**Background**

A toy maker wants a musical animated peacock toy for children over three and for gift buyers. It stands on a table or shelf indoors. A clap or a voice starts a performance: the peacock sings with a moving beak and spreads and folds its tail, a small bird beside it turns to and fro, and a flower lights up. All of it sits on a rock base.

**Goals**

- A voice or clap of 75 dB at the toy starts the show. The toy must not start itself again with its own noise.
- On fresh cells the beak opens 2 to 3 times a second, and the tail spreads and folds once in 2 to 3 s.
- Each tail feather swings through at least 25 degrees.
- The small bird turns at least 5 degrees each way and comes back to the middle at rest.
- A child may hold the tail still, or press it shut, during a whole performance without breaking anything.
- The peacock comes off its base for packing, without tools, and goes back only the right way round. It stays on when the toy is picked up by it, and comes off with a pull of 20 N at most.

**Constraints**

- Volume: 100,000 a year.
- Size with every part in any position: 250 mm wide, 210 mm deep and 260 mm high at most.
- Mass: 350 g at most with cells.
- Supply: 4.5 V from three AA cells (IEC R6, up to 14.5 mm across and 50.5 mm long).
- The cell compartment follows IEC 62115: it opens only with a tool, and its screw stays with the door.
- The toy stands on a 10 degree slope in any direction, with the tail spread or folded.

**Design reasoning**

## What a child's hand does to the drive

The moving parts are light, so the hand sets the loads. A child holds the tail while the motor pushes, lifts the toy by the peacock (304 g, 3.0 N), and pulls the bird off its ledge. The tail also overhangs the base, so weight belongs low down.

The peacock has to unplug, so whatever drives beak and tail must cross that joint or sit above it. That decides the layout.

## Where the motion comes from

| Question | Chosen | Alternative | Why the alternative loses |
|---|---|---|---|
| Drive for beak and tail | Motor in the peacock's belly; current through the legs | Motor in the base, rods up the legs | The legs are 4.6 mm thick at their thinnest, and each rod would need a coupling that parts with the bird |
| Motors | One, with a cam and an eccentric | One each | A second motor adds 17 g some 117 mm above the table |
| Spreading five feathers | One sliding plate tilts all five, like umbrella ribs | Feathers stacked on one pivot | Each feather would need a different travel, so links between them |
| A held tail | Sprung plunger in the push rod | Rigid push rod | A stalled motor would push with 38 N (below) |
| Small bird | Magnet over a coil | Geared motor and crank | A hand would work against the gears; a coil simply stops |

## One worm train, two speeds

The 130-size motor turns 9,100 rpm at 6 V, so about 6,400 rpm unloaded on the 4.2 V rail. I reckon on 5,400 rpm running.

- **Beak:** 24 × 24/8 = 72 : 1. The cam has two lobes: 2 × 5,400 / 72 / 60 = 2.5 openings a second. Its 1.6 mm lift on the jaw's 4.5 mm arm gives 20 degrees.
- **Tail:** a further 30/10 gives 216 : 1, or 25 rpm, which is one cycle in 2.4 s. The eccentric's 2 mm throw moves the plate 4 mm. At 7 mm from each pivot that is 2 × atan(2/7) = 32 degrees.

All gears are module 0.5. Acetal always meets PA6, so no gear runs against its own material. They turn on four 1.5 mm steel axles and one moulded stub between two ABS plates.

## The tail must give before it breaks

A spring folds the tail; the motor only pushes it open. The spring gives 0.27 N/mm × 7.3 mm = 2.0 N when spread, so the eccentric needs 2.0 N × 2 mm = 4 mN m at most. The motor gives 0.4 mN m × 216 × 0.25 efficiency = 21.6 mN m.

Stalled, it would give 75 mN m, or 75 / 2 = 38 N at the push rod in mid-stroke. On one feather's 7 mm lever that is about 260 N mm. A feather's polypropylene stem bears about 56 N mm at its holder's mouth, where the slot of its snap leaves 2.9 × 1.96 mm (1.86 mm³ × 30 MPa).

The plunger is therefore held out of the push rod by a spring preloaded to 0.56 N/mm × 7.5 mm = 4.2 N. Over the full 4 mm stroke it rises to 6.5 N, or 46 N mm at a feather. The eccentric then sees less than 13 mN m, so the motor keeps turning. The plunger has 4.8 mm of travel, more than the stroke.

## Legs that are also the plug

Each PA6 leg is moulded over a nickel-plated steel pin, which is core and conductor at once. The pins enter sprung bronze sockets in the ledge. They measure 3 and 2.6 mm, and the narrow guide is 2.8 mm wide, so the bird fits one way only. A 5.2 mm spigot under each sole shares sideways pushes. I estimate 9 N to pull the bird out, three times the toy's weight.

## A rock that can be moulded

The ledge overhangs its foot, so it can't be drawn in one piece with the base. It is a separate pillar, split lengthwise; the split also lets the sockets in. The base shell then comes off a straight pull.

The cells lie low in the middle of the bottom plate. The speaker plays down through slots, and four feet keep the plate off the table. The battery door's M2 screw has a 1.5 mm neck in a 1.6 mm hole that its thread passes only by being screwed through.

## The small bird

It stands on a post with a 6 × 3 mm magnet on a 15 mm arm. Reversing the coil's current swings it 10 degrees each way; stops stand at 12. A light spring needs about 0.24 mN m at 10 degrees. I estimate that the coil gives 0.8 half way and 0.3 at the stops, which is a thin margin.

## Pieces and processes at 100,000 a year

| Pieces | Material | Process and what it asks |
|---|---|---|
| Base shell, bottom plate, door, pillar halves | ABS | Injection moulding; draft, slides only for the pillar's foot |
| Body halves, wings, back cover | ABS | Injection moulding; plumage in the cavity, bosses and pegs in the core |
| Jaw, eyes, gearbox halves, tail shell and cap, small bird's halves and crest, dome, switch knob, coil bracket | ABS | Injection moulding |
| Crest, flower stem, small bird's tail | PC | Injection moulding |
| Feathers, petals | PP | Injection moulding; slits wide enough for their steel |
| Legs | PA6 | Moulded over the pins |
| Small bird's post | PA6 | Injection moulding |
| Board | FR4 | Etched, then fitted with its components |
| Gears, plates | acetal or PA6 | Injection moulding |
| Worm, rods, plunger, feather holders | acetal | Injection moulding |
| Foot pins | steel C10C | Cold heading, nickel |
| Sockets; cell contacts | phosphor bronze; brass | Stamping, nickel |
| Springs | spring steel, stainless steel | Coiling |

Motor, speaker, microphone, LED, fibre tuft, coil, magnet, switch, connectors, axles, screws, the door screw's insert and the motor's capacitor are bought.

## Leads and hearing

Two keyed plugs join the board to the rest: four pins for cells and speaker, eight for microphone, lamp, coil and motor. Forks on the shell hold the coil's and the microphone's leads; fences on the bottom plate guide the speaker's and one from the cells.

The microphone gives about 7.9 mV/Pa. At 75 dB (0.11 Pa) that is 0.9 mV, or 1.26 mV at the peaks, and the trigger is to trip at 1 mV, a level not in the model yet. A capsule 3 dB under its rating, a usual tolerance, peaks at only 0.9 mV, so the level must come down. The sound chip ignores the trigger while playing and for 0.5 s after the drives stop.

## Order of assembly and service

Gears, motor and push rod go into the left gearbox plate, the right plate closes it, and the tail unit snaps on. Legs, beak rod and drive then go into the right body half. The beak rod lies loose until its cam is under it; only then does its spring go in. The left half is a plain lid. Wings and back cover are then glued on, and the feathers snap in last.

The base opens with four screws. The peacock doesn't: its left wing is glued over one of the three body screws, and its back cover is glued to both body halves.

## Check against the brief

| Target | Verdict |
|---|---|
| Starts at 75 dB, no self-start | Trip level to be lowered, then both to be tested |
| Beak 2 to 3 a second; tail cycle 2 to 3 s | 2.5 a second and 2.4 s worked out; to be tested |
| Feathers swing 25 degrees | Met: 32 |
| Small bird 5 degrees each way, returns | 10 intended; to be tested |
| Tail held or pressed shut | 46 against 56 N mm at the feather's stem, without fatigue and the slot's notch; to be worked out and tested |
| Comes off without tools, fits one way | Met: no fasteners, and the 3 mm pin can't enter the 2.8 mm guide |
| Holds when lifted; 20 N at most to remove | About 9 N estimated; to be tested |
| 250 × 210 × 260 mm | Met: about 215 × 190 × 228, tail in its worst positions |
| 350 g | About 304 g estimated; to be tested |
| 4.5 V, three AA cells | Met: 3 × 14.5 = 43.5 mm in a bay 44.8 mm wide; 50.5 mm in 55.2 mm leaves 4.7 mm for the spring |
| Tool-opened door, captive screw | Built in; the screw's hold in the door to be tested |
| 10 degree slope | Centre of mass estimated 20 mm ahead of the rear feet and 60 mm up, so about 18 degrees; to be tested |
| 100,000 a year | The processes suit it; cavities, cycle times and assembly time to be worked out |

Besides the trip level, four weak spots stay open. Feather stems have little strength to spare when the tail is held; they need a thicker section or a softer relief spring. The motor can't be replaced without prying off a wing and the back cover; the toy maker has yet to say whether that will do. Motor current runs through contacts that wear with each unplugging, so their life must be worked out before release. The small bird's torque margin is thin; it needs a softer centring spring or a stronger coil.

design.py (build123d, millimetres) builds the pieces and their assembly, and ends with product, the parts list, where each made piece names the folder of its shop programs. Its other words: bodies: what moves as one, the first standing still; joins: how the copies of a body hold; joints: a tree, each at 0 in the pose drawn; stops: copies that meet at the end of a range; couples: gears, screws, belts and cables; followers: pushed along until they touch; springs: their two ends; cables: drawn only; order: each copy with the way it comes from, and how far; show: about six seconds of the product at work; yearly: how many are made in a year; spec: the ratings, loads, sizes and flows of such a product; drives: what moves each axis. Part 1 of 4:

FILE: design.py
"""Musical peacock toy: a singing peacock with a folding fan, a small bird and a lit flower on a rock base."""

import functools
import math
from bisect import bisect
from itertools import accumulate

from build123d import *


YEARLY = 100000
DRAFT, SLIGHT = 1, 0.6  # degrees: on bosses and ribs, and on pins, seats and guides
PLAY = 0.2  # running clearance of moulded parts
GLUE = 0.1  # play of a glued peg
LEAD_IN = 0.4  # chamfer at the mouth of a hole
SCREW_D, SCREW_PILOT, SCREW_CLEAR, SCREW_HEAD, SCREW_BOSS = 2, 1.6, 2.2, 4.4, 4.6  # self-tappers for plastics

# ---- Peacock. Side frame: x to the beak, y up from the ledge, z to the bird's right.
PERCH, HEADING = (-18, 17, 70), -68
BODY_WALL = 1.8
# Rows from rump to beak: back line x, y; belly line x, y; half width; fullness (2 is an ellipse)
BODY = [(-38, 74, -38, 50, 13, 2.5), (-22, 73, -21, 42, 16, 2.5), (-10, 73.5, -10, 34, 18.5, 2.6), (0, 74.5, 0, 31, 20, 2.7), (8, 75.5, 13, 31, 20.5, 2.7),
        (13, 76.5, 27, 34, 20, 2.6), (16, 78, 38, 44, 18.5, 2.5), (17, 80, 44, 59, 16.5, 2.4), (17, 83, 44, 73, 14, 2.3), (16, 89, 41, 86, 11.5, 2.2),
        (15, 97, 36, 97, 9.5, 2.2), (14, 106, 32, 106, 8.5, 2.2), (15, 115, 32, 111, 8.5, 2.3), (18, 124, 34, 113, 9, 2.4), (25, 130, 37, 114, 9, 2.4),
        (33, 131, 39, 115, 8, 2.3), (39, 128, 41, 117, 6, 2.2), (42, 125, 43, 119, 3.8, 2), (47, 123.5, 47, 119.5, 2.6, 2), (52, 120.8, 52, 119.6, 0.6, 2)]
BODY_HOLLOW = 17  # rows that are hollow; the upper beak is solid
BEAK_ROOT = [(40.6, 126), (41.8, 122.5), (41.6, 120)]
BODY_SCREWS = [((-19, 51), 13), ((34, 80), 9.5), ((20.5, 115), 5.8)]  # place and depth of the pilot; heads on the left
BODY_PINS = [(13, 34), (-25, 70), (41, 63)]  # dowels across the seam
DOWEL_D, DOWEL_L, DOWEL_BOSS = 1.6, 2.5, 3.8
WING_OUT, WING_WALL = 18.3, 1.8  # the wing's rim from the middle plane
# Rows from shoulder to tip: upper edge x, y; lower edge x, y; height; fullness
WING = [(35, 57, 35, 53, 0.8, 2), (33, 63, 33, 47, 3, 2.1), (27, 68, 28, 42, 5, 2.1), (19, 69, 20, 38, 6.5, 2.1), (7, 68, 7, 37, 7, 2.1), (-6, 65, -7, 39, 6.5, 2.1),
        (-17, 62, -20, 43, 5.5, 2.1), (-27, 61, -31, 47, 4.5, 2.1), (-35, 61, -39, 50, 3.5, 2.1), (-42, 61, -44, 54, 2.4, 2), (-45, 59, -46, 57, 0.8, 2)]
WING_PEGS, PEG_D, WING_PEG_TO, WING_PEG_ROOTS = [(-6, 57.5), (26, 49)], 3, 13, (5, 4.2)
# Back cover, in the bird's frame (x to the beak, y to its left, z up). Rows: x, half width, top
COVER_FOOT, COVER_WALL = 58, 1.6
COVER = [(-50, 21.5, 94), (-43, 20.5, 89.5), (-35, 19.5, 83.5), (-26, 19.5, 79.5), (-12, 20, 78), (2, 20.5, 78.5), (14, 21, 80), (28, 20, 82)]
COVER_EDGE = [(-52, 84), (-43, 78), (-38, 73), (-32, 69), (-25, 66), (-12, 67), (0, 70), (10, 72), (16, 75), (21, 79), (30, 88)]  # its lower edge: x, z
COVER_TIPS = [(-39.5, 0), (-39.2, 5.5), (-38, 11), (-36, 16.5)]  # round coverts of its rear edge: x, y
COVER_TIP_R, COVER_NECK = 3.4, (31, 16.5, 15.5)  # notch round the neck: middle x, half length, half width
COVER_PEGS = [(9, 73.5), (-7, 71.5)]  # x, height of the tip
CREST_AT, CREST_LEAN = (22, 127.5), 40
CREST_ROOTS, CREST_TIPS = (-2.7, -0.9, 0.9, 2.7), [(0, 137), (6.5, 138), (13, 138.5), (19.5, 138.5)]
CREST_BALL, CREST_WEB, CREST_WIDE = 4.2, 2, 6.6  # each plume ends in a short round bar
CREST_FOOT = [(-2.4, 1), (-2.4, -2), (-3.6, -2), (-3.6, -3.2), (3.6, -3.2), (3.6, -2), (2.4, -2), (2.4, 1)]  # trapped in the seam
CREST_FOOT_T = 3.4
EYE_AT, EYE_SIZE, EYE_SEAT, EYE_HIGH = (31, 123), (13, 10), 5.2, 4.4
EYE_GATE = -3  # the seat is relieved there for the scar on the eye's back
PUPIL_AHEAD, BEAD_D, BEAD_HIGH, BEAD_PEG = 1, 4.4, 1.7, (2, 3)
# Lower jaw as shut. Rows: mouth line x, y; underside x, y; half width; fullness
JAW = [(36, 119, 36, 116, 2.2, 3), (39, 119, 39, 115, 2.4, 3), (43, 118.7, 43, 115.6, 2.5, 2.6), (47, 119, 47, 116.6, 2.1, 2.3), (51.5, 119.2, 51.5, 118, 0.6, 2)]
JAW_PIVOT, JAW_ARM, JAW_OPEN, JAW_HALF = (36, 118.5), 4.5, 10, 2.5  # pivot and arm
JAW_PIN, JAW_HEEL = 2, [(-1.2, 0), (-0.9, -4.9), (0.6, -4.6), (2.4, -3.2), (1, 0)]  # the heel stops a jaw that is pulled open
MOUTH = [(33.8, 112), (45, 112), (45, 119.2), (41, 119.4), (39, 120.8), (33.8, 120.8)]
LEG_AT, LEG_APART = -2, 15
LEG = [(0, 6.6), (5, 6.6), (9, 5.6), (10.5, 4.6), (12, 4.6), (13, 5.2), (16, 4.6), (26, 4.6), (30, 4.7), (35, 4.7)]  # height, diameter
TOE = [(0, 8.5, 0, 0.1, 2, 2.4), (4, 7.5, 4, 0.2, 2, 2.4), (9, 4.6, 9, 0.3, 1.8, 2.3), (13, 3, 13, 0.4, 1.5, 2.2), (16, 1.8, 16, 0.7, 0.6, 2)]
TOE_SPLAY, SPUR = 20, (7, 10)  # the hind toe's height and length
HIP_FROM, HIP_FLANGE, HIP_W, HIP_FLANGE_W = 32.5, (35, 36.5), 4.8, 8
HIP_TONGUE = (2.4, 1.6, 2.5)  # the right hip's tongue is pressed into the left hip: wide, high, long
SOLE_SPIGOT = (5.2, 3)  # enters the ledge and shares a push on the peacock with the pin: diameter, length
PIN_D = {1: 3, -1: 2.6}  # the pins are the legs' cores and conductors; two sizes key the plug
PIN_UP, PIN_DOWN, PIN_COLLAR, PIN_COLLAR_AT = 38.6, 11.8, (1.2, 0.8), 1.5  # collar: over the pin's diameter, thick
SOCKET_BEND, SOCKET_FREE = 0.5, 3  # inner radius of a socket's two bends; a free socket is bent so many degrees further
SOCKET_L, SOCKET_T, SOCKET_GRIP, SOCKET_TAG, SOCKET_DOWN = 5, 0.2, 0.06, (2.8, 2), 4.4  # three-sided springs in the ledge

# ---- Tail. Tail frame: z backward along the guide shaft, x up to the middle feather, origin in the pivots' plane.
TAIL_AT, TAIL_RISE = (-40, 62.7), 8
PIVOT_R, FEATHER_STEP, FAN_OPEN = 13, 42, 48
STEM_FROM, STEM_TO, STEM_W, STEM_T = 6, 13, 4, 2  # from the pivot
PRONG_W, PRONG_SLOT, BARB, WINDOW_L = 0.75, 1, 0.45, 1.6  # a prong of the stem snaps into a window of its holder
QUILL = [(0, 4, 2), (0.12, 3, 2), (0.3, 1.8, 1.8), (0.93, 1, 1.2)]  # share of the length, width, thickness
# name: blade length, width, kink of the blade toward the shaft, places of the large eyes, places of the pairs of small eyes
FEATHERS = {"long": (84, 29, -1, (13, 35, 58), (23, 46, 69)), "middle": (74, 30, 13, (30, 56), (19, 43)), "short": (62, 31, -1, (20, 47), (34,))}
FAN = [(-2, "short"), (-1, "middle"), (0, "long"), (1, "middle"), (2, "short")]
BLADE_T, BARB_PITCH, BARB_ANGLE, SLIT = 0.8, 2.8, 38, (3, 1)  # slits wide enough for their steel
BARB_RIB = (0.6, 0.25)  # the raised barbs between the rows of slits: wide, high
BLADE = [(0, 0.14), (0.06, 0.42), (0.18, 0.68), (0.35, 0.87), (0.5, 0.96), (0.66, 1), (0.82, 0.96), (0.93, 0.72), (1, 0.1)]  # share of the length, of the half width
TUFT, TIP_FAN = [(0, 4.4), (2.2, 1.6), (2.8, 2.6), (5, 0.6), (5.3, 1.7), (8, 0), (8.1, 1.4), (10.8, 0), (10.4, 1.7), (12.4, 1.5)], 12  # the edge repeats this tuft: along, inward; radius of the tip's fan
BIG_EYE, SMALL_EYE = (11, 7.5), (6.5, 4.5)

# ---- Small bird: x to its tail, y up from the table, z to its left, about its post.
POST_AT = (43, -20)
CHICK_WALL = 1.8
# Rows from forehead to wing tips: back line x, y; belly line x, y; half width; fullness
CHICK = [(-28.5, 81, -29, 77, 1.5, 2), (-26, 85, -27.5, 73, 6, 2.1), (-20, 87, -25, 68, 8.5, 2.1), (-13, 85, -22, 63, 9.5, 2.1), (-8, 79, -20, 56, 10.5, 2.1), (-3, 73, -16, 49, 12, 2.2),
         (4, 70, -7, 41, 13, 2.2), (12, 66, 5, 39, 12.5, 2.2), (20, 62, 16, 43.5, 10, 2.2), (27, 57, 25, 46, 7, 2.2), (32, 53.3, 30, 47.7, 5, 2.3)]
CHICK_WING = [(-18, 60), (-15, 67), (-8, 69), (2, 67), (13, 64), (23, 59), (32, 53), (22, 49), (11, 47), (1, 46), (-8, 49), (-15, 54)]
CHICK_EYE, CHICK_EYE_SEAT = (-23.5, 78.5), 6
CHICK_PINS = [(-17, 58), (14, 56)]
CHICK_CREST = [(-29.5, 81.5, -26.5, 79.5, 1.6, 2.5), (-27.5, 86, -24, 83, 2, 2.5), (-22, 90, -20, 85, 2.1, 2.5), (-16, 91.5, -15, 85, 2.1, 2.5), (-13.5, 94.5, -12, 86, 2.1, 2.5), (-12, 94.5, -10.5, 87, 1.4, 2.5)]
CHICK_BEAK = [(-27, 81, -27, 75.4, 2, 2.5), (-30, 81, -30, 75.2, 2.1, 2.4), (-33, 80.5, -33, 75.5, 1.8, 2.2), (-36.5, 78, -36.5, 76.5, 0.6, 2)]
CHICK_CREST_FOOT = [(-12, 83), (-19, 83.5), (-24, 81.5), (-25.5, 75), (-28, 75), (-28.6, 79), (-26, 84.5), (-20, 86.6), (-12, 85)]
CHICK_CREST_T = 4.4
CHICK_PLUMES = [[(-26.5, 84.6), (-21.5, 88.2), (-16, 89.6), (-11, 92.6)], [(-20, 86.6), (-15.5, 87.6), (-10.5, 89.6)]]  # grooves along the crest
CHICK_TAIL_AT, CHICK_TAIL_DROP, CHICK_TAIL_T, CHICK_TAB = (31, 50.3), 24, 3, (7, 6)
CHICK_QUILLS, CHICK_TAIL_ARCH, CHICK_TAIL_TAPER = [(0.9, 2, 25), (2, 8, 22.5), (2.8, 15, 19)], 42, 3  # each side's quills: root y, splay, length; degrees
# Its bent leg. Rows from thigh to toes: front line x, y; back line x, y; half width; fullness
CHICK_LEG = [(-8, 45, 8.5, 44, 6.4, 2.6), (-5, 40, 9.8, 40, 6.6, 2.8), (-1.5, 37, 10, 36.4, 6.6, 2.8), (-2.2, 36.2, 5.5, 33.2, 6.4, 2.6), (-4, 35.6, -0.5, 32, 6.2, 2.4), (-6, 34.4, -5, 32.6, 3.8, 2)]
CHICK_HUB = (8.4, 32.2, 41)  # between the legs, on the post: diameter, from, to

# ---- Base
BASE_WALL, RIM_Z = 2, 1  # the rim stands clear of the table on four feet, so that the sound gets out
# Contours: height, x from, x to, y from, y to, fullness
BASE = [(-2, -70.5, 70.5, -47.5, 47.5, 2.5), (6, -69, 69, -45, 46, 2.5), (12, -66.5, 67, -39, 44, 2.5), (18, -63, 64, -32, 41, 2.6), (21.5, -57, 58, -26, 37, 2.6), (23, -42, 46, -17, 28, 2.4), (23.5, 2, 8, -3, 1, 2)]
GATE_PAD = 47.2
GRASS = [(-62, 2), (-63, -18), (-57, -28), (-51, -27), (-46, -30), (-43, -38), (-38, -35), (-32, -38), (-27, -36), (-22, -42), (-12, -41), (0, -41), (1, -28), (9, -22), (19, -20), (16, -8), (27, -2), (24, 8), (20, 24), (26, 36), (0, 38), (-10, 10), (-40, 0)]
MOUNDS = [(44, -19, 24, 21, 7), (-44, 29, 18, 13, 13), (-52, -29, 10, 8, 4), (-37, -38, 7, 5, 3), (-26, -40, 6, 5, 3), (11, -34, 15, 9, 5), (30, 35, 18, 6, 3)]  # x, y, half length, half width, height
CRACKS = [[(-46, -30), (-44, -37), (-42, -42)], [(-56, -27), (-51, -36)], [(-32, -38), (-35, -44)], [(-22, -42), (-20, -46)], [(22, -31), (18, -39), (14, -46)], [(34, -32), (30, -44)],
          [(44, -29), (50, -33), (52, -37)], [(50, -25), (59, -28)], [(55, -18), (65, -19)], [(55, -8), (68, -4)], [(-60, 6), (-69, 8)], [(-56, 18), (-63, 24)], [(45, 28), (54, 35)], [(10, 39), (12, 47)], [(-18, 38), (-20, 47)]]
STONES = [(-18, -7, 8, 6, 36), (-8, -7, 7, 6, 32), (-29, -9, 6, 5, 30), (-21, -13, 5, 4.5, 28.5), (-11, -13, 5.5, 4.5, 28), (20, -11, 5.5, 5, 28.5), (29, -22, 5.5, 4.5, 31), (18.5, -28.5, 3.8, 4.6, 26)]  # x, y, half length, half width, top
PITS = [(30.4, -23, 29.6), (40.9, -28.4, 24.3), (47.5, -26.5, 25.6), (21, -12, 27.4), (-19.9, -8.2, 35)]  # hollows in the rocks: x, y, floor
STUMP_AT, STUMP_HOLE, STUMP_VENT = (37, 12), (7, 3), 5
STUMP = [(20, 16), (25, 13), (30, 10), (36, 7.5), (42, 5.5)]  # height, radius
ROOTS = [(180, 20), (146, 22), (100, 9), (30, 8)]  # direction, how far it spreads
DOME_AT, DOME_D, DOME_Z, DOME_HIGH = (9, -30), 11, 21, 7
FLOWER_AT, FLOWER_SEAT, FLOWER_Z = (-44.5, -23.5), 24, 46
STEM_D, STEM_STEP, STEM_BORE = (6.6, 5.4), 36, 2.8  # below and above its step
PETALS, PETAL_R, PETAL_W, PETAL_RISE, PETAL_T, PETAL_TURN = 6, 25, 19, 13, 1, 45
FIBRE_L, FIBRE_D, FIBRE_RINGS = 35, 0.5, [(7, 6), (14, 12), (21, 18), (28, 24)]
BLOSSOM_AT, BLOSSOM_D, BLOSSOM_HIGH, LEAF_T = (-31, -24.5), 13, 2.4, 1.3  # the blossom and its leaves are relief in the grass
LEAVES = [([(-26, -24.5), (-22.5, -28), (-20.5, -33)], 3.6), ([(-26, -22), (-19.5, -19.5)], 2.4), ([(-17.5, -23.5), (-8.5, -18.5)], 3.2), ([(-36, -27), (-44, -31)], 3),
          ([(-47.5, -25), (-55.5, -20.5)], 3.2), ([(-19, -28.5), (-9, -25.5), (-2.5, -19), (2.5, -16)], 0.5)]  # midrib and half width; the last is a tendril
# Pillar: x to the peacock's left, y up from the ledge's top, z forward. Rows from foot to tip: outer line x, y; inner line x, y; half depth; fullness
PILLAR_WALL, PILLAR_FOOT = 2.2, -45
PILLAR = [(-33, -48, 18, -48, 13, 2.6), (-33, -40, 18, -40, 12.5, 2.6), (-32, -33, 17, -33, 12, 2.6), (-31, -27, 10, -28, 11, 2.6), (-29, -20, 7, -24, 10.5, 2.6), (-29, -13, 1, -21, 10.5, 2.7),
          (-31, -7, 2, -19, 13, 3), (-27, -1, 4, -18, 15, 4), (-14, 0, 7, -17, 16, 5), (0, 0, 13, -16, 16, 5), (14, 0, 22, -15.5, 15, 4.5), (28, -1, 32, -13, 11, 3.5), (39, -2, 40, -9, 7, 3), (43, -4, 43, -6.5, 2, 2.5)]
PILLAR_SCREWS = {1: (-19, 5), -1: (5, -5)}  # front and back half: x, z
PILLAR_PINS, LEDGE_SCREW = [(-22, -24), (27, -7)], (0, -8.5)  # the screw ties the halves between the sockets; its head is at the back
PILLAR_SEAT = (-7.5, 27, 15.5)  # the flat on the base: middle x, half length, half width

# ---- Gearbox, in the side frame
MODULE, BACKLASH, SPREAD = 0.5, 0.05, 0.05  # SPREAD opens each centre distance
TEETH = {"worm wheel": 24, "pinion": 8, "idler": 16, "beak": 24, "step": 24, "step pinion": 10, "tail": 30}  # 72 : 1 at the beak cam, 216 : 1 at the eccentric
SHIFT = {"worm wheel": 0, "pinion": 0.3, "idler": -0.2, "beak": 0.2, "step": -0.2, "step pinion": 0.3, "tail": -0.3}
MOTOR_AT, WORM_PITCH_D, WORM_FROM, WORM_L, WORM_BORE, WHEEL_AHEAD = (21, 47), 5, 3, 7.5, 1.92, 7
AXLE_D, AXLE_L, AXLE_SEAT, STUB_D = 1.5, 16, 3, 2.6  # the axles lie captive between the halves
AXLE_BOSS, AXLE_LEAD_IN = {1: 4.2, -1: 3.5}, {1: 0.6, -1: 0.3}  # the right plate's wide cones catch the axles' loose ends
SPUR_Z, MIDDLE_Z, ECCENTRIC_Z = (-5, -2), (-1.4, 1.4), 4.6  # faces of the two rows of gears, and of the eccentric
CAM_LONG, CAM_SHORT, ECCENTRIC_R, THROW = 4.3, 2.7, 3.8, 2
FRAME_IN, FRAME_T = 7.6, 1.4
FRAME = [(-14, 55.5), (-14, 49), (-9, 45), (-6, 38.1), (23, 38.1), (29, 39.5), (32, 55), (31.5, 63), (29.5, 74.4), (23, 74.4), (14, 68.7), (-17, 68.7)]
TONGUE_END, TONGUE_W = 9.9, 9.2  # each plate ends in a tongue that snaps over an ear of the tail shell; ahead of the pivots' plane
FRAME_SCREWS, FRAME_POST, FRAME_SPIGOT = [(-11.5, 51), (19.2, 56.9), (26, 41.5)], 4.2, 2.6
ROD_X, ROD_W, ROD_T, ROD_GUIDES, ROD_TOP, ROD_PIN_D = 26, 2.6, 2.4, (86, 104), 117.5, 1.5
ROD_FREE = 1.2  # without its spring the rod slides up so far, clear of the cam
BEAK_SPRING = {"wire": 0.22, "outer": 3.2, "active_coils": 6, "free_length": 8, "fitted_length": 4.8}
# The fan's link points straight at the eccentric's axle; places along it count backward from there. A preloaded spring holds the plunger out of the push rod,
# and gives at 4.2 N, before a held feather or a gear is hurt.
PUSH_Z, PUSH_W, PUSH_RAIL, PUSH_WINDOW, PUSH_BRIDGE, PUSH_GUIDES = (2.4, 4.2), 7, 1.1, (12.4, 26.9), 1.7, (8.5, 19.7)
PLUNGER_Z, PLUNGER_W, PLUNGER_HEAD, PLUNGER_GUIDE, GUIDE_L = (2.5, 4.1), 2.2, 1.5, 29.2, 1.8
RELIEF, RELIEF_STUB = 4.8, (2.6, 0.8)  # the plunger's travel; the stubs in the spring: width, and length of the push rod's
RELIEF_SPRING = {"wire": 0.45, "outer": 4.4, "active_coils": 12, "free_length": 20.5, "fitted_length": PUSH_WINDOW[1] - PUSH_WINDOW[0] - PLUNGER_HEAD}

# ---- Tail unit, in the tail frame
TRUNNION_D, TRUNNION_L, HOLDER_T = 2, 5.8, 2
FINGER_R, FINGER_TIP, FINGER_W = 6, 2.6, (3.4, 1.3)  # each holder's finger lies between the push plate and the spring plate
PLATE_R, PLATE_T, HUB_D, PLATE_HUB, SPRING_PLATE_HUB, GUIDE_D = 6.9, 1, 5.9, 2.4, 4, 4
SHELL_IN, SHELL_WALL, SHELL_R, SHELL_FLOOR, SHELL_FLANGE = 10, 1.3, 15.2, -4.8, 3.4
NECK_D, LUG_R, LUG_W, LUG_WAYS, RUMP_WALL = 14, 9, 5, (0, 140, 220), 1.7
EAR_W, EAR_T, EAR_BARB, EAR_CATCH, EAR_TIP = 4, 1.5, 0.6, 11.6, 13.2  # catch and tip: ahead of the pivots' plane
CAP_ROOF, CAP_WALL = 10, 1.3
TAIL_SPRING = {"wire": 0.45, "outer": 7.2, "active_coils": 5, "free_length": 13, "fitted_length": CAP_ROOF - THROW - FINGER_TIP / 2 - PLATE_T}

# ---- Inside the base
FLOOR_Z, FLOOR_T, FLOOR_OUTLINE = 1.2, 2.2, (66.6, 43.3, 2.5)
FLOOR_SCREWS, FLOOR_CUP = [(-22, -30), (29, -30), (-24, 35.5), (24, 35.5)], 5.2  # and the height of the cups that hide their heads
FLOOR_FEET = [(-46, -25), (46, -25), (-46, 28), (46, 28)]
FLOOR_PILOTS, BRACKET_PILOTS = (16.5, 17, 19, 19), (27, 23)  # how high each pilot reaches
CELL_D, CELL_L = 14.3, 50.3  # IEC R6 (AA)
BAY_Y, BAY_L, BAY_W, BAY_WALL, BAY_ROOF, CELL_PITCH, CELL_Z = 4, 56, 44.8, 1.8, 17.6, 14.9, 10.2
DOOR_T, DOOR_LAP, DOOR_SLIDE, DOOR_TABS, DOOR_TAB_W = 1.6, 1, 1.8, (-14, 14), 6
# The door's screw is captive, as IEC 62115 asks: its neck runs in a land that its thread can't pass, and undone, the thread lies in the door's boss
DOOR_SEAT, DOOR_LAND, DOOR_BOSS = 3.1, (1.6, 1.2), (6.4, 7.6)  # height of the head's seat; the land's bore and length; the boss's diameter and top
CAPTIVE_L, CAPTIVE_NECK, INSERT_D, INSERT_L = 8, (1.5, 4.8), 3, 3  # M2 x 8 in a brass insert
CONTACT_T, CONTACT_W, CONTACT_H, CONTACT_TAG = 0.4, 13, 13, (3, 2)  # the tag's width, and its length on the roof
CONTACT_RIB = 0.9  # the ribs stand less proud of a contact than the shortest pip of IEC R6, and clear of the cell's shoulder
CELL_SPRING = {"wire": 0.45, "outer": 4.5, "active_coils": 3, "free_length": 8, "fitted_length": BAY_L - 2 * CONTACT_T - CELL_L}
SPEAKER_AT, SPEAKER_LIFT = (48.5, 8), 1
BOARD_AT, BOARD_SIZE, BOARD_T, BOARD_Z, BOARD_HOLES, SWITCH_AT = (-46, 3), (25, 35), 1.6, 8.3, [(-8.5, -13.5), (8.5, 13.5)], (0, -12)  # holes and switch on the board
KNOB, KNOB_FLANGE, KNOB_Z, DISH = (4.6, 4.5), (9.4, 6.4, 1), 0.5, (14, 10)  # the switch's knob ends just above the table, in a finger's dish
# Keyed plugs on the board's upper side, JST ZH: place on the board, and each pin's lead from front to back
PLUGS = {"plate": ((-10, -5.5), ["cells", "cells", "speaker", "speaker"]), "shell": ((-10, 8), ["microphone", "microphone", "lamp", "lamp", "coil", "coil", "motor", "motor"])}
LED_Z, LED_BORE, STEM_SPIGOT = 11.5, 5.2, 3
POST_D, POST_FLAT, POST_BORE, POST_PIVOT, POST_TOP, POST_BUSH, POST_ARM, ARM_W, ARM_Z, SWING = 6, 2.1, 1.8, 3.4, 40, (22, 31.5), 15, 3, (18.5, 20), 12
MAGNET_D, MAGNET_H, MAGNET_Z = 6, 3, 17
COIL_D, COIL_BORE, COIL_H, COIL_ASIDE, COIL_PINS = 13, 4, 3.6, 4.6, (3, 8)  # its solder pins: apart, and behind its axis
BRACKET_Z, BRACKET_T, BRACKET_SCREWS = 10.4, 2.4, [(-9, 3.5), (11, 4)]  # screws from the post
STOP_R, STOP_D, STOP_H, THRUST_H = 7, 4, 2, 0.3
EYELET_R, EYELET_D, HOOK_R, HOOK_Z, SPRING_WAY, FINGER_WIDE = 7.3, 1.4, 22.4, 15, 197, 3.2  # the spring runs from an eye on the post to a hook on the bracket's finger
CENTRING_SPRING = {"wire": 0.2, "outer": 2.8, "active_coils": 28, "free_length": 11, "fitted_length": 14}
WIRE_D, CLAMP_SLOT, CLAMP_T, CLAMP_BEHIND = 0.8, 1.5, 1.6, 14  # a fork pinches a pair of leads; the coil's stands so far behind it
FORKS, FORK_Z = [(-29, 31.3), (-10, 31.3), (12, 31.3), (32, 31.3), (-30, -23.6), (-8, -24.6)], 15.5  # on the shell: for the coil's and the microphone's leads
FENCES, FENCE_TOP = (-21, 0, 21), 11  # on the bottom plate, behind the bay: for the cells' and the speaker's leads

# ---- Bought units
MOTOR_D, MOTOR_FLATS, MOTOR_L, MOTOR_CAP, MOTOR_TABS, MOTOR_SHAFT, MOTOR_BOSS = 20.1, 15.1, 25, 5, 3, (2, 9), (6.1, 1.6)  # size 130
SPEAKER_D, SPEAKER_H, SPEAKER_RIM, SPEAKER_CUP = 28, 5, 2, 13.5
MIC_D, MIC_H = 6, 2.7
SWITCH_BODY, SWITCH_LEVER, SWITCH_TRAVEL, SWITCH_PINS = (9, 4, 3.5), (1.5, 1.5, 2), 2, (2.5, 1.65)  # JS202011CQN
KNOB_ROOT = SWITCH_BODY[2] + PLAY
PLUG_PITCH, PLUG_H, PLUG_PIN, HEADER_H, HEADER_SIDES = 1.5, 5.6, (0.5, 0.73), 4.5, (-1.3, 2.2)  # JST ZH; its pins and their holes in the board


# ======== Modelling helpers
def polar(r, degrees, at=(0, 0)):
    return at[0] + r * math.cos(math.radians(degrees)), at[1] + r * math.sin(math.radians(degrees))


def ramp(v):
    """0 below 0, 1 above 1, and a smooth step between."""
    v = min(max(v, 0), 1)
    return v * v * (3 - 2 * v)


def between(table, v):
    """The value of a table of (place, value) at v."""
    k = min(max(bisect([p for p, _ in table], v), 1), len(table) - 1)
    (a, p), (b, q) = table[k - 1], table[k]
    return p + (q - p) * (v - a) / (b - a)


def off_line(x, y, points):
    """How far (x, y) lies from a chain of straight lines."""
    near = math.inf
    for (ax, ay), (bx, by) in zip(points, points[1:]):
        t = min(max(((x - ax) * (bx - ax) + (y - ay) * (by - ay)) / ((bx - ax) ** 2 + (by - ay) ** 2), 0), 1)
        near = min(near, math.hypot(x - ax - t * (bx - ax), y - ay - t * (by - ay)))
    return near


def within(x, y, corners):
    """How deep (x, y) lies inside an outline; negative outside."""
    ring = [*corners, corners[0]]
    crossings = sum((ay > y) != (by > y) and x < ax + (y - ay) * (bx - ax) / (by - ay) for (ax, ay), (bx, by) in zip(ring, ring[1:]))
    return off_line(x, y, ring) * (1 if crossings % 2 else -1)


def even(rows, pitch, sizes=5):
    """Rows at even steps on smooth curves through the given ones, which they never overshoot."""
    steps = [math.sqrt(sum((v - u) ** 2 for u, v in zip(a[:sizes], b[:sizes])) / 2) for a, b in zip(rows, rows[1:])]
    rates = [[(v - u) / h for u, v in zip(a, b)] for a, b, h in zip(rows, rows[1:], steps)]
    slopes = [rates[0], *([2 * p * q / (p + q) if p * q > 0 else 0 for p, q in zip(a, b)] for a, b in zip(rates, rates[1:])), rates[-1]]
    run, out = [0, *accumulate(steps)], []
    count = max(2 * round(run[-1] / pitch / 2), 10)
    count += 1 if count in (18, 28) else -1  # through these numbers of sections a loft stays cubic, and doesn't ripple
    for i in range(count + 1):
        k = min(bisect(run, run[-1] * i / count) - 1, len(steps) - 1)
        h = steps[k]
        t = (run[-1] * i / count - run[k]) / h
        out.append([(1 + 2 * t) * (1 - t) ** 2 * a + t * (1 - t) ** 2 * h * p + t * t * (3 - 2 * t) * b + t * t * (t - 1) * h * q for a, b, p, q in zip(rows[k], rows[k + 1], slopes[k], slopes[k + 1])])
    return out


def oval(a, b, n, count, turn=math.pi):
    """Points at even steps round an oval of half axes a and b, from +a through the angle turn; n = 2 is an ellipse, more is fuller."""
    fine = [(a * math.cos(t) / r, b * math.sin(t) / r) for k in range(361) for t in [turn * k / 360] for r in [(abs(math.cos(t)) ** n + abs(math.sin(t)) ** n) ** (1 / n)]]
    run, points = [0, *accumulate(map(math.dist, fine, fine[1:]))], []
    for i in range(count + 1):
        k = min(bisect(run, run[-1] * i / count) - 1, 359)
        t = (run[-1] * i / count - run[k]) / (run[k + 1] - run[k])
        points.append(tuple(p + (q - p) * t for p, q in zip(fine[k], fine[k + 1])))
    return points


def curve(points):
    """A smooth open curve that follows the points."""
    spans = len(points) - 3
    return Edge.make_bspline(points, [0, 0, 0, *range(spans + 1), spans, spans, spans], 3)


def hoop(points):
    """A smooth closed curve that follows the points."""
    return Wire([Edge.make_bspline(points, list(range(len(points) + 1)), 3, periodic=True)])


def inset(rows, wall):
    """The rows of the room that lies a wall's thickness inside."""
    out = []
    for k, (ax, ay, bx, by, high, n) in enumerate(rows):
        p, q = rows[max(k - 1, 0)], rows[min(k + 1, len(rows) - 1)]
        across = Vector(bx - ax, by - ay).normalized()
        runs = Vector(q[0] - p[0], q[1] - p[1]), Vector(q[2] - p[2], q[3] - p[3])
        a, b = (wall / max(across.cross(run.normalized()).length, 0.6) for run in runs)
        lower = wall * min(math.hypot(1, (q[4] - p[4]) / ((runs[0] + runs[1]).length / 2)), 1.6)
        if math.dist((ax, ay), (bx, by)) > a + b + 2 and high > lower + 0.6:
            out.append((ax + across.X * a, ay + across.Y * a, bx - across.X * b, by - across.Y * b, high - lower, n))
    return out


def swell(rows, side=1, wall=0, relief=None, pitch=2.5, points=16, under=1):
    """A smooth solid that rises from z = 0 on that side, in arches between the two lines of its rows, and reaches under it.
    With wall: the room inside. side 0: both sides. relief(x, y) adds to its height. All of it has draft."""
    rows, sections = even(rows, pitch), []
    for ax, ay, bx, by, high, n in even(inset(rows, wall), pitch) if wall else rows:
        half = math.dist((ax, ay), (bx, by)) / 2
        lean = min(0.06, 0.3 * half / high)
        arch = [(u * (1 - lean * abs(w) / half), w) for u, w in oval(half, high, n, points * (1 if side else 2), math.pi * (1 if side else 2))]
        if side:
            arch = [(half + lean * under, -under), *arch, (-half - lean * under, -under)]
        spots = [((ax + bx) / 2 + (ax - bx) * u / half / 2, (ay + by) / 2 + (ay - by) * u / half / 2, w) for u, w in arch]
        spots = [(x, y, (side or 1) * (w + (relief(x, y) * (ramp(w / 3) - ramp(-w / 3) * (not side)) if relief else 0))) for x, y, w in spots]
        sections.append(Wire([curve(spots), Edge.make_line(spots[-1], spots[0])]) if side else hoop(spots[:-1]))
    return Solid.make_loft(sections)


def slab(x0, x1, y0, y1, z0, z1):
    return Solid.make_box(abs(x1 - x0), abs(y1 - y0), abs(z1 - z0), Plane((min(x0, x1), min(y0, y1), min(z0, z1))))


def half_space(z, side):
    """All that lies above (1) or below (-1) the height z."""
    return slab(-300, 300, -300, 300, z, z + 300 * side)


def post(at, d, z0, z1, draft=DRAFT):
    """A round boss, pin or hole, d across at z0, that widens toward z1 by the draft."""
    plane, r = Plane((*at, z0), z_dir=(0, 0, z1 - z0)), d / 2 + abs(z1 - z0) * math.tan(math.radians(draft))
    return Solid.make_cone(d / 2, r, abs(z1 - z0), plane) if draft else Solid.make_cylinder(d / 2, abs(z1 - z0), plane)


def rib(x0, x1, y0, y1, z0, z1, draft=DRAFT):
    """A square rib or pocket, of that size at z0, that widens toward z1 by the draft."""
    ends = [(z0, 0), (z1, abs(z1 - z0) * math.tan(math.radians(draft)))]
    (x0, x1), (y0, y1) = sorted((x0, x1)), sorted((y0, y1))
    near, far = ([(x0 - e, y0 - e, z), (x1 + e, y0 - e, z), (x1 + e, y1 + e, z), (x0 - e, y1 + e, z)] for z, e in ends)
    return Solid(Shell([Face(Wire.make_polygon(corners)) for corners in (near, far, *([near[k - 1], near[k], far[k], far[k - 1]] for k in range(4)))]))


def both_sides(corners):
    """An outline that is symmetric about x, from its corners at +y."""
    return [(x, -y) for x, y in corners] + corners[::-1]


def prism(corners, z0, z1):
    return Solid.extrude(Face(Wire.make_polygon([(x, y, z0) for x, y in corners])), (0, 0, z1 - z0))


def island(at, a, b, n, z0, z1, draft=DRAFT):
    """An oval pad or pocket, of half axes a and b at z0, that widens toward z1 by the draft."""
    ends = [(z0, 0), (z1, abs(z1 - z0) * math.tan(math.radians(draft)))]
    return Solid.make_loft([hoop([(at[0] + u, at[1] + v, z) for u, v in oval(a + e, b + e, n, 48, 2 * math.pi)[:-1]]) for z, e in ends], ruled=True)


def strut(a, b, d0, d1):
    """A round, tapering bar from a to b."""
    run = Vector(b) - Vector(a)
    return Solid.make_cylinder(d0 / 2, run.length, Plane(a, z_dir=run)) if d0 == d1 else Solid.make_cone(d0 / 2, d1 / 2, run.length, Plane(a, z_dir=run))


def pilot(at, mouth, floor):
    """A drafted hole for a self-tapping screw."""
    return post(at, SCREW_PILOT + 0.04 - 2 * abs(floor - mouth) * math.tan(math.radians(SLIGHT)), floor, mouth, SLIGHT)


def peg(at, d, tip, root):
    """A peg with draft and a lead-in, d across near its tip."""
    way, r = math.copysign(1, root - tip), d / 2
    return Pos(*at) * turned([(0, tip), (r - 0.3, tip), (r, tip + 0.3 * way), (r + abs(root - tip) * math.tan(math.radians(SLIGHT)), root), (0, root)])


def lead_in(at, d, mouth, inward, size=LEAD_IN):
    """The chamfer of a hole, d across, that runs from its mouth up (1) or down (-1)."""
    return post(at, d - 0.2, mouth + inward * (size + 0.1), mouth - inward * 0.1, 45)


def turned(profile):
    """A solid of revolution about z from its corners (radius, z)."""
    return Solid.revolve(Face(Wire.make_polygon([(r, 0, z) for r, z in profile])), 360, Axis.Z)


def gear_outline(name, phase):
    """Involute teeth at 20 degrees, with a tooth at the angle phase."""
    teeth, shift, angle = TEETH[name], SHIFT[name], math.radians(20)
    pitch = MODULE * teeth / 2
    base, root, tip = pitch * math.cos(angle), pitch + MODULE * (shift - 1.2), pitch + MODULE * (1 + shift - (0.15 if teeth < 12 else 0))
    roll = lambda r: math.tan(a := math.acos(min(base / r, 1))) - a
    half = lambda r: math.degrees((MODULE * (math.pi / 2 + 2 * shift * math.tan(angle)) - BACKLASH) / (2 * pitch) + roll(pitch) - roll(r))
    start, edges = max(base, root + 0.1), []
    for k in range(teeth):
        at = lambda r, way, step=0: polar(r, phase + 360 * (k + step) / teeth + way * half(r))
        for way in (-1, 1):
            edges += [Edge.make_line(at(root, way), at(start, way)), Edge.make_three_point_arc(at(start, way), at((start + tip) / 2, way), at(tip, way))]
        edges += [Edge.make_line(at(tip, -1), at(tip, 1)), Edge.make_line(at(root, 1), at(root, -1, 1))]
    return Face(Wire(edges))


def gear(name, z0, z1):
    return Solid.extrude(Pos(0, 0, z0) * gear_outline(name, PHASE[name]), (0, 0, z1 - z0))


def centres(a, b):
    return MODULE * (TEETH[a] + TEETH[b]) / 2 + SPREAD


def meshed(a, b, way):
    """The phase of gear b, which lies in the direction way from gear a."""
    return way + 180 + 180 / TEETH[b] - (PHASE[a] - way) * TEETH[a] / TEETH[b]


# ======== Places that follow from the sizes
BIRD = Location(PERCH, (0, 0, HEADING))
SIDE = BIRD * Location(Plane.XZ)
FRONT = BIRD * Pos(LEG_AT, 0, 0) * Location(Plane.YZ)
ALONG_TAIL = Location((*TAIL_AT, 0), (0, 0, -TAIL_RISE))  # in the side frame: x forward along the guide shaft
TAIL_IN_SIDE = ALONG_TAIL * Location(Plane((0, 0, 0), x_dir=(0, 1, 0), z_dir=(-1, 0, 0)))
TAIL = SIDE * TAIL_IN_SIDE
CREST_PLACE = Location((*CREST_AT, 0), (0, 0, CREST_LEAN))
CHICK_PLACE = Pos(*POST_AT) * Location(Plane.XZ)
CHICK_TAIL_PLACE = Location((*CHICK_TAIL_AT, 0), (0, 0, -CHICK_TAIL_DROP))
SEAT_PLACE = Location((PERCH[0], PERCH[1], 0), (0, 0, HEADING)) * Pos(LEG_AT, 0, 0) * Rot(0, 0, 90)  # on the base: x as the pillar's, y backward
SEAT_Z = PERCH[2] + PILLAR_FOOT
BOARD_PLACE = Pos(*BOARD_AT, BOARD_Z + BOARD_T) * Rot(0, 180, 0)  # parts downward
MOTOR_PLACE = Location(Plane((*MOTOR_AT, 0), x_dir=(0, 0, -1), z_dir=(1, 0, 0)))

WAYS = {"idler": 90, "step": 212, "tail": 188}  # where each axle lies from the one before
AXLES = {"worm wheel": (MOTOR_AT[0] + WHEEL_AHEAD, MOTOR_AT[1] + (WORM_PITCH_D + MODULE * TEETH["worm wheel"]) / 2 + 2 * SPREAD)}
AXLES["idler"] = polar(centres("pinion", "idler"), WAYS["idler"], AXLES["worm wheel"])
WAYS["beak"] = math.degrees(math.acos((ROD_X - AXLES["idler"][0]) / centres("idler", "beak")))  # the cam stands under the beak rod
AXLES["beak"] = polar(centres("idler", "beak"), WAYS["beak"], AXLES["idler"])
AXLES["step"] = polar(centres("beak", "step"), WAYS["step"], AXLES["beak"])
AXLES["tail"] = polar(centres("step pinion", "tail"), WAYS["tail"], AXLES["step"])
PHASE = {"worm wheel": -90 + 180 / TEETH["worm wheel"], "pinion": WAYS["idler"], "step pinion": WAYS["tail"]}
for driver, driven in (("pinion", "idler"), ("idler", "beak"), ("beak", "step"), ("step pinion", "tail")):
    PHASE[driven] = meshed(driver, driven, WAYS[driven])
CAM_LIFT = CAM_LONG - CAM_SHORT
CAM_TURN = math.degrees(math.asin(math.sqrt(((CAM_SHORT + CAM_LIFT / 2) ** 2 - CAM_SHORT ** 2) / (CAM_LONG ** 2 - CAM_SHORT ** 2))))  # at half lift
ROD_FOOT = AXLES["beak"][1] + CAM_SHORT + CAM_LIFT / 2
ROD_PIN = (JAW_PIVOT[0] - JAW_ARM, JAW_PIVOT[1])
PUSH_LINE = Location((*AXLES["tail"], 0), (0, 0, 180))  # in the side frame: x backward along the fan's link
PLATE_FACE = THROW - FINGER_TIP / 2 - PLATE_T  # of the push plate as spread, in the tail frame
FINGER_SWING = math.degrees(math.atan2(THROW, PIVOT_R - FINGER_R))  # half of the feathers' range
RUMP = SHELL_FLOOR - SHELL_WALL - 0.1  # the body's end, in the tail frame
STOP_ANGLE = SWING + math.degrees(math.asin((ARM_W + STOP_D) / 2 / STOP_R))
FLOOR_TOP = FLOOR_Z + FLOOR_T
CELLS_Y = [BAY_Y + k * CELL_PITCH for k in (-1, 0, 1)]
DOOR_SCREW = (0, BAY_Y - BAY_W / 2 - 5)
# Contacts: the end of the bay, middle y, cells that it spans
CONTACTS = [(-1, CELLS_Y[0], 1), (1, CELLS_Y[2], 1), (1, BAY_Y - CELL_PITCH / 2, 2), (-1, BAY_Y + CELL_PITCH / 2, 2)]


def holder_place(k):
    """A feather holder as spread: x along its stem, z along its pivot."""
    return TAIL * Rot(0, 0, k * FEATHER_STEP) * Location(Plane((PIVOT_R, 0, 0), x_dir=(math.sin(math.radians(FAN_OPEN)), 0, math.cos(math.radians(FAN_OPEN))), z_dir=(0, 1, 0)))


def feather_place(k, name):
    return holder_place(k) * Rot(-90, 0, 0) * Pos(STEM_TO + 1, 0, 0) * Rot(0, FEATHERS[name][2], 0)


# ======== Surface textures
def scales(along, across, length, width):
    """Overlapping round feathers that point along: 0 at a feather's root, 1 at its tip."""
    for row in (math.floor(along / length) - 1, math.floor(along / length)):
        u, v = along / length - row, (across / width + row / 2) % 1 - 0.5
        if u < 1 + 0.9 * math.sqrt(max(1 - 4 * v * v, 0)):
            return u / 1.9
    return 0


def quills(across, width):
    """Long feathers that lie side by side, each over the next."""
    return (across / width) % 1


def crags(x, y):
    """Broken rock in layers, from -1 to 1."""
    fold = abs(math.sin(0.16 * x + 0.42 * y + 1.4 * math.sin(0.21 * x - 0.13 * y)))
    chip = abs(math.sin(0.55 * x - 0.5 * y + 1.7 * math.sin(0.37 * y + 0.3 * x)))
    return 1.3 * fold + 0.7 * chip - 1


def strata(x, y):
    """The pillar's rock, which lies in stepped slabs under the ledge."""
    trunk = ramp((-18 - y) / 3)
    return (1.1 - 0.5 * trunk) * crags(0.8 * x, 1.5 * y) + 0.2 + trunk * (1.8 * quills(y - 0.2 * x, 7) - 0.6)


def plumage(x, y):
    """Scales on the peacock's breast, flanks and neck, which fade on its head, and the crease at the root of its beak."""
    return 0.6 * (scales(-y, x, 4, 5) - 0.8) * ramp((118 - y) / 10) - 0.6 * max(1 - off_line(x, y, BEAK_ROOT) / 1.2, 0)


def wing_feathers(x, y):
    """Scales on the shoulder, and flight feathers that run to the tip."""
    shoulder = ramp((x + 2) / 5)
    return 0.8 * (shoulder * scales(-x, y + 0.1 * x, 6, 7) + (1 - shoulder) * quills(math.degrees(math.atan2(y - 66, x + 72)), 5.5)) - 0.2


def cover_feathers(x, y):
    """Scales on the back, and a fan of coverts at the tail."""
    back = ramp((x + 29) / 4)
    return 0.8 * (back * scales(-x, y + 3, 5.5, 6) + (1 - back) * abs(math.cos(math.pi * y / 5.5))) - 0.1


def chick_feathers(x, y):
    """The small bird's folded wing."""
    depth, shoulder = within(x, y, CHICK_WING), ramp((3 - x) / 3)
    return ramp(depth / 1.5) * (0.9 + 0.8 * (shoulder * scales(x, y, 6, 5.5) + (1 - shoulder) * quills(y + 0.18 * x - 0.006 * (x - 8) ** 2, 3.6)))


def plumes(x, y):
    """Grooves that part the small bird's crest."""
    return -0.8 * max(1 - min(off_line(x, y, line) for line in CHICK_PLUMES) / 0.8, 0)


def ground(x, y):
    """What rocks and grass add to the base's height."""
    rock = ramp(0.5 - within(x, y, GRASS) / 1.6)
    blades = 0.16 * math.sin(48 * math.atan2(y / 46, x / 70)) * ramp(math.hypot(x / 70, y / 46) * 3 - 0.6)
    crack = max(1 - min(off_line(x, y, line) for line in CRACKS) / 1.3, 0)
    return (1 - rock) * blades + rock * (1.2 + 0.7 * crags(x, y) - 1.6 * crack)


def mounds(x, y):
    return max(high * ramp(1.5 * (1 - math.hypot((x - cx) / a, (y - cy) / b))) for cx, cy, a, b, high in MOUNDS)


# ======== Outer bodies
@functools.cache
def body_form(side, wall=0):
    return swell(BODY[:BODY_HOLLOW], side, wall, under=2, pitch=2, points=24) if wall else swell(BODY, side, relief=plumage, pitch=1, points=52)


@functools.cache
def wing_form(side, wall=0):
    return swell(WING, side, wall, under=2, pitch=2) if wall else swell(WING, side, relief=wing_feathers, pitch=0.7, points=52)


@functools.cache
def cover_form(wall=0):
    rows = [(x, half, x, -half, top - COVER_FOOT, 2.5) for x, half, top in COVER]
    return Pos(0, 0, COVER_FOOT) * (swell(rows, 1, wall, under=2) if wall else swell(rows, relief=cover_feathers, pitch=0.8, points=84))


@functools.cache
def chick_form(side, wall=0):
    return swell(CHICK, side, wall, under=2, pitch=2) if wall else swell(CHICK, side, relief=chick_feathers, pitch=0.7, points=60)


@functools.cache
def pillar_form(side, wall=0):
    return swell(PILLAR, side, wall, under=2) if wall else swell(PILLAR, side, relief=strata, pitch=1.2, points=44)


@functools.cache
def contours(pitch):
    """The base's contours at even steps, which are closer on the steep rim."""
    return [(z / 3, *rest) for z, *rest in even([(3 * z, *rest) for z, *rest in BASE], pitch)]


@functools.cache
def base_form(wall=0):
    """The mound with its rocks and grass, or the room a wall inside it. It reaches under the table."""
    rows, rings = contours(5 if wall else 2.8), []
    for k, (z, x0, x1, y0, y1, n) in enumerate(rows):
        p, q = rows[max(k - 1, 0)], rows[min(k + 1, len(rows) - 1)]
        slope = math.atan2(q[0] - p[0], (q[1] - p[1] + p[2] - q[2]) / 2)
        fade = ramp(z / 9) * ramp((len(rows) - 1 - k) / 5)
        inward, steep = wall * math.sin(slope), min(1 / math.cos(slope), 1.8)
        ring = [((x0 + x1) / 2 + u, (y0 + y1) / 2 + v) for u, v in oval((x1 - x0) / 2 - inward, (y1 - y0) / 2 - inward, n, 80 if wall else 220, 2 * math.pi)[:-1]]
        rings.append(hoop([(x, y, z - wall * math.cos(slope) + fade * (mounds(x, y) + (0 if wall else steep * ground(x, y)))) for x, y in ring]))
    return Solid.make_loft(rings)


def on_grass(x, y, high):
    """The point that lies so high over the bare mound."""
    reach = [(math.log(abs((2 * x - x0 - x1) / (x1 - x0)) ** n + abs((2 * y - y0 - y1) / (y1 - y0)) ** n), z) for z, x0, x1, y0, y1, n in contours(2.8)]
    return x, y, between(reach, 0) + mounds(x, y) + high


def raised(grid, outline):
    """Relief in the grass: the outline, raised to a face over rows of (x, y, height over the mound)."""
    rows = [[on_grass(*spot) for spot in row] for row in grid]
    pad = Solid.make_loft([Wire([curve(row), *Wire.make_polygon([row[-1], (*row[-1][:2], 4), (*row[0][:2], 4), row[0]], close=False).edges()]) for row in rows])
    return pad & Solid.extrude(Pos(0, 0, 8) * Face(outline), (0, 0, 30))


def leaf(midrib, half):
    """A veined leaf with a toothed edge, which follows the slope."""
    spine, teeth = Edge.make_spline([Vector(at) for at in midrib]), 11
    spot = lambda t, u: tuple(spine @ t + (spine % t).cross(Vector(0, 0, 1)) * u)[:2]
    vein = lambda t, u: min(half / 3, 1) * (0.45 * ramp(1 - abs(u) / 0.9) + 0.3 * math.sin(math.pi * (4 * t - abs(u) / 3)) ** 4)
    edge = [(0.02 + 0.96 * t - 0.04 * (k % 2), 0.45 + half * abs(math.sin(math.pi * t ** 0.8)) ** 0.8 * (1 - 0.25 * (k % 2))) for k in range(teeth) for t in [k / (teeth - 1)]]
    grid = [[(*spot(k / 29, u), LEAF_T - vein(k / 29, u)) for j in range(-9, 10) for u in [j * (half + 0.8) / 9]] for k in range(30)]
    return raised(grid, Wire.make_polygon([spot(t, u) for t, u in both_sides(edge)]))


def blossom():
    """Five cupped petals round a button, which follow the slope."""
    r, petals = BLOSSOM_D / 2, [polar(0.58 * BLOSSOM_D / 2, 20 + 72 * k) for k in range(5)]
    high = lambda x, y: BLOSSOM_HIGH - 1.3 * ramp((0.42 * r - min(math.dist((x, y), at) for at in petals)) / 1.2 + max(1 - math.hypot(x, y) / (0.58 * r), 0) * 3) * ramp((math.hypot(x, y) - 1.7) / 0.9)
    steps = [(k / 14.5 - 1) * (r + 0.4) for k in range(30)]
    with BuildSketch() as outline:
        Circle(r / 2)
        with Locations(*petals):
            Circle(0.42 * r)
    return raised([[(BLOSSOM_AT[0] + x, BLOSSOM_AT[1] + y, high(x, y)) for x in steps] for y in steps], Pos(*BLOSSOM_AT) * outline.wire())

def stone(x, y, a, b, top, wall=0):
    """A knobbly dome that rises out of the base, or the room inside it."""
    rings, foot = [], 15 if wall else 18
    for rise, size in even([(0, 1.25), (0.4, 1.1), (0.7, 0.92), (0.88, 0.72), (0.97, 0.45), (1, 0.2)], 0.1, 2):
        knobs = [(k * 30, size * (1 + 0.2 * math.sin(math.pi * k / 2 + x) + 0.12 * math.sin(2.1 * k + y) * (not wall))) for k in range(12)]
        lumps = [foot + (top - wall - foot) * rise + 2 * rise * (size - 0.2) * math.sin(math.radians(2 * t) + x + y) for t, _ in knobs]
        rings.append(hoop([(x + (a - wall) * polar(r, t)[0], y + (b - wall) * polar(r, t)[1], z) for (t, r), z in zip(knobs, lumps)]))
    return Solid.make_loft(rings)


def stump(wall=0):
    """The tree stump with its bark and spreading roots, or the room inside it."""
    rings = []
    for z, r in even(STUMP[:-1] if wall else STUMP, 2, 2):
        low = max((STUMP[2][0] - z) / (STUMP[2][0] - STUMP[0][0]), 0)
        root = lambda t: max(far * max(1 - abs((t - way + 180) % 360 - 180) / 13, 0) for way, far in ROOTS)
        rings.append(hoop([(*polar(r - wall + low * root(t) if wall else r * (1 + 0.05 * math.sin(math.radians(11 * t))) + 1.3 * low * root(t), t, STUMP_AT), z - 0.7 * wall) for t in range(0, 360, 6)]))
    return Solid.make_loft(rings)


def blade_outline(length, width):
    """One side of a feather from root to tip: a row of toothed tufts, and a fan at the tip."""
    run, pitch = length - TIP_FAN / 2, math.ceil(TUFT[-1][0])
    count = round(run / pitch)
    tufts = [(run * (k + along / pitch) / count, inward) for k in range(count) for along, inward in TUFT]
    side = [(x, max(between(BLADE, x / length) * width / 2 - inward * ramp(4 * x / length), 1.5)) for x, inward in tufts if not 2.6 < x < 4]
    return side + [polar(TIP_FAN - 2.4 * (k % 2 == 0), 52 - 7 * k, (length - TIP_FAN, 0)) for k in range(8)]


# ======== Peacock
def rump_cut(side, at):
    """All that lies behind the rump's wall, with draft."""
    return TAIL_IN_SIDE * Pos(0, 0, at) * Rot(side * DRAFT, 0, 0) * slab(-40, 40, -40, 40, 0, 30)


def seam_dowels(places, side, root):
    """Bosses that locate two half shells, and what the half on the side 1 carries as pins and the other as holes."""
    bosses = [post(at, DOWEL_BOSS, -3 * side, root * side, SLIGHT) for at in places]
    if side > 0:
        return bosses, [peg(at, DOWEL_D - 0.04, -DOWEL_L, 1) for at in places]
    return bosses, [post(at, DOWEL_D + GLUE, -DOWEL_L - 0.4, 1, 0).fuse(lead_in(at, DOWEL_D + GLUE, 0, -1)) for at in places]


def body_openings(side):
    """What opens on the seam: mouth, crest slot, cover pegs, the leg's slot and groove, the way for the motor's leads, and the tail's neck."""
    hip = LEG_APART / 2 + HIP_W / 2 + GLUE
    slot = [(u + math.copysign(GLUE / 2, u), 4 if v > 0 else v + (GLUE if v > -3 else -1) / 2) for u, v in CREST_FOOT]
    return [prism(MOUTH, -side, side * (JAW_HALF + PLAY)),
            CREST_PLACE * prism(slot, -side, side * (CREST_FOOT_T + GLUE) / 2),
            *(strut((x, tip - 1, 0), (x, tip + 6, 0), PEG_D + GLUE, PEG_D + GLUE) for x, tip in COVER_PEGS),
            rib(LEG_AT - HIP_W / 2 - 0.05, LEG_AT + HIP_W / 2 + 0.05, 27, 38, side * hip, -side, SLIGHT),
            rib(LEG_AT - (HIP_FLANGE_W + GLUE) / 2, LEG_AT + (HIP_FLANGE_W + GLUE) / 2, HIP_FLANGE[0], HIP_FLANGE[1] + GLUE, side * hip, -side, SLIGHT),
            slab(LEG_AT - HIP_FLANGE_W / 2 - 1.6, LEG_AT, HIP_FLANGE[1], PIN_UP, -side, side * 3),
            TAIL_IN_SIDE * post((0, 0), NECK_D + PLAY, RUMP - 3, RUMP + 3, 0),
            TAIL_IN_SIDE * slab(-NECK_D / 2 - 1.3, 0, -1.1, 1.1, RUMP - 3, RUMP + 3)]


def body_pockets(side):
    """What the outside's steel forms: the eye's seat, holes for the wing and, on the left, wells for the screw heads."""
    return [island(EYE_AT, (EYE_SIZE[0] + PLAY) / 2, (EYE_SIZE[1] + PLAY) / 2, 2, side * EYE_SEAT, side * 12),
            post((EYE_AT[0] + EYE_GATE, EYE_AT[1]), 3, side * (EYE_SEAT - 0.3), side * (EYE_SEAT + 0.5), 15),
            *(post(at, PEG_D + GLUE, side * WING_PEG_TO, side * 25, SLIGHT) for at in WING_PEGS),
            *(post(at, SCREW_HEAD - 0.2, -BODY_WALL, -22, SLIGHT) for at, _ in BODY_SCREWS if side < 0)]


def body_half(side):
    bosses, dowels = seam_dowels(BODY_PINS, side, 22)
    spring_seat, collar, cradle = ROD_TOP + BEAK_SPRING["fitted_length"], ROD_TOP + ROD_FREE, BEAK_SPRING["outer"] + 0.3
    with BuildPart() as room:
        add(body_form(side, BODY_WALL))
        add(rump_cut(side, RUMP - RUMP_WALL), mode=Mode.SUBTRACT)
        add(island(EYE_AT, EYE_SIZE[0] / 2 + 1.4, EYE_SIZE[1] / 2 + 1.4, 2, side * (EYE_SEAT - 1.4), side * 12), mode=Mode.SUBTRACT)
        add(bosses + [post(at, SCREW_BOSS if side > 0 else SCREW_HEAD + 2, -3 * side, side * 22, SLIGHT) for at, _ in BODY_SCREWS], mode=Mode.SUBTRACT)
        for at in WING_PEGS:  # posts that carry the gearbox
            add([post(at, PEG_D + 2.4, side * (FRAME_IN + FRAME_T + 0.05), side * 22), peg(at, FRAME_SPIGOT - GLUE - 0.04, side * (FRAME_IN + 0.1), side * 11)], mode=Mode.SUBTRACT)
        add([rib(ROD_X - 3, ROD_X + (3 if y < 100 else 9), y, y + 1.2, -3 * side, side * 15, SLIGHT) for y in ROD_GUIDES], mode=Mode.SUBTRACT)
        add([rib(ROD_X - 2.9, ROD_X + 2.9, collar, collar + 1.2, -3 * side, side * 8, SLIGHT),  # the beak spring's cradle
             rib(ROD_X - 4.5, ROD_X + 2.9, spring_seat - 0.8, spring_seat + 1.2, -3 * side, side * 8, SLIGHT)], mode=Mode.SUBTRACT)
        add(CREST_PLACE * rib(-4.9, 4.9, -3.3, 3, -3 * side, side * 8), mode=Mode.SUBTRACT)
        add(rib(LEG_AT - HIP_FLANGE_W / 2 - 1.3, LEG_AT + HIP_FLANGE_W / 2 + 1.3, 28, HIP_FLANGE[1] + 1.2, -3 * side, side * 16), mode=Mode.SUBTRACT)
        add(post(JAW_PIVOT, JAW_PIN + 2.2, side * (JAW_HALF + PLAY), side * 8), mode=Mode.SUBTRACT)
    with BuildPart() as half:
        add(body_form(side))
        add([rump_cut(side, RUMP), half_space(0, -side)], mode=Mode.SUBTRACT)
        add(room.part, mode=Mode.SUBTRACT)
        add(body_openings(side) + body_pockets(side), mode=Mode.SUBTRACT)
        add([slab(ROD_X - (ROD_W + 0.3) / 2, ROD_X + (ROD_W + 0.3) / 2, y - 1, y + 2.2, -side, side * (ROD_T + 0.3) / 2) for y in ROD_GUIDES], mode=Mode.SUBTRACT)
        add(strut((ROD_X, ROD_TOP, 0), (ROD_X, spring_seat, 0), cradle, cradle), mode=Mode.SUBTRACT)
        if side > 0:
            add([pilot(at, -1, deep) for at, deep in BODY_SCREWS], mode=Mode.SUBTRACT)
            add(dowels + [peg(JAW_PIVOT, JAW_PIN - 0.1, -JAW_HALF - 1.5, JAW_HALF + 1)])
        else:
            add([post(at, SCREW_CLEAR, -3, 1, 0) for at, _ in BODY_SCREWS], mode=Mode.SUBTRACT)
            add(dowels + [post(JAW_PIVOT, JAW_PIN + 0.04, -JAW_HALF - 1.8, 0, 0), lead_in(JAW_PIVOT, JAW_PIN + 0.04, -JAW_HALF - PLAY, -1)], mode=Mode.SUBTRACT)
    return half.part


def make_body_right():
    return body_half(1)


def make_body_left():
    return body_half(-1)


def wing(side):
    with BuildPart() as shell:
        add(wing_form(side))
        add(half_space(0, -side), mode=Mode.SUBTRACT)
        add(wing_form(side, WING_WALL), mode=Mode.SUBTRACT)
        add([peg(at, PEG_D, side * (WING_PEG_TO - WING_OUT), side * root) for at, root in zip(WING_PEGS, WING_PEG_ROOTS)])
    return shell.part


def make_wing_right():
    return wing(1)


def make_wing_left():
    return wing(-1)


def under_cover(lift=0):
    """All that lies below the back cover's lower edge."""
    edge = [(-80, COVER_EDGE[0][1]), *COVER_EDGE, (60, COVER_EDGE[-1][1])]
    return Plane.XZ * prism([(x, z + lift) for x, z in edge] + [(60, 0), (-80, 0)], -60, 60)


def make_back_cover():
    tips = COVER_TIPS[:0:-1]
    with BuildPart() as cover:
        with BuildSketch():
            Polygon((40, -25), (40, 25), (COVER_TIPS[-1][0] + 1, 25), *tips, COVER_TIPS[0], *((x, -y) for x, y in tips[::-1]), (COVER_TIPS[-1][0] + 1, -25), align=None)
            with Locations(*tips, COVER_TIPS[0], *((x, -y) for x, y in tips)):
                Circle(COVER_TIP_R)
            with Locations((COVER_NECK[0], 0)):
                Ellipse(*COVER_NECK[1:], mode=Mode.SUBTRACT)
        extrude(amount=100)
        add(under_cover(), mode=Mode.SUBTRACT)
        add(cover_form(), mode=Mode.INTERSECT)
        add(cover_form(COVER_WALL), mode=Mode.SUBTRACT)
        for x, tip in COVER_PEGS:
            top = between([(x, top) for x, _, top in COVER], x) - COVER_WALL / 2
            add(peg((x, 0), PEG_D - 0.04, tip, top))
    return cover.part
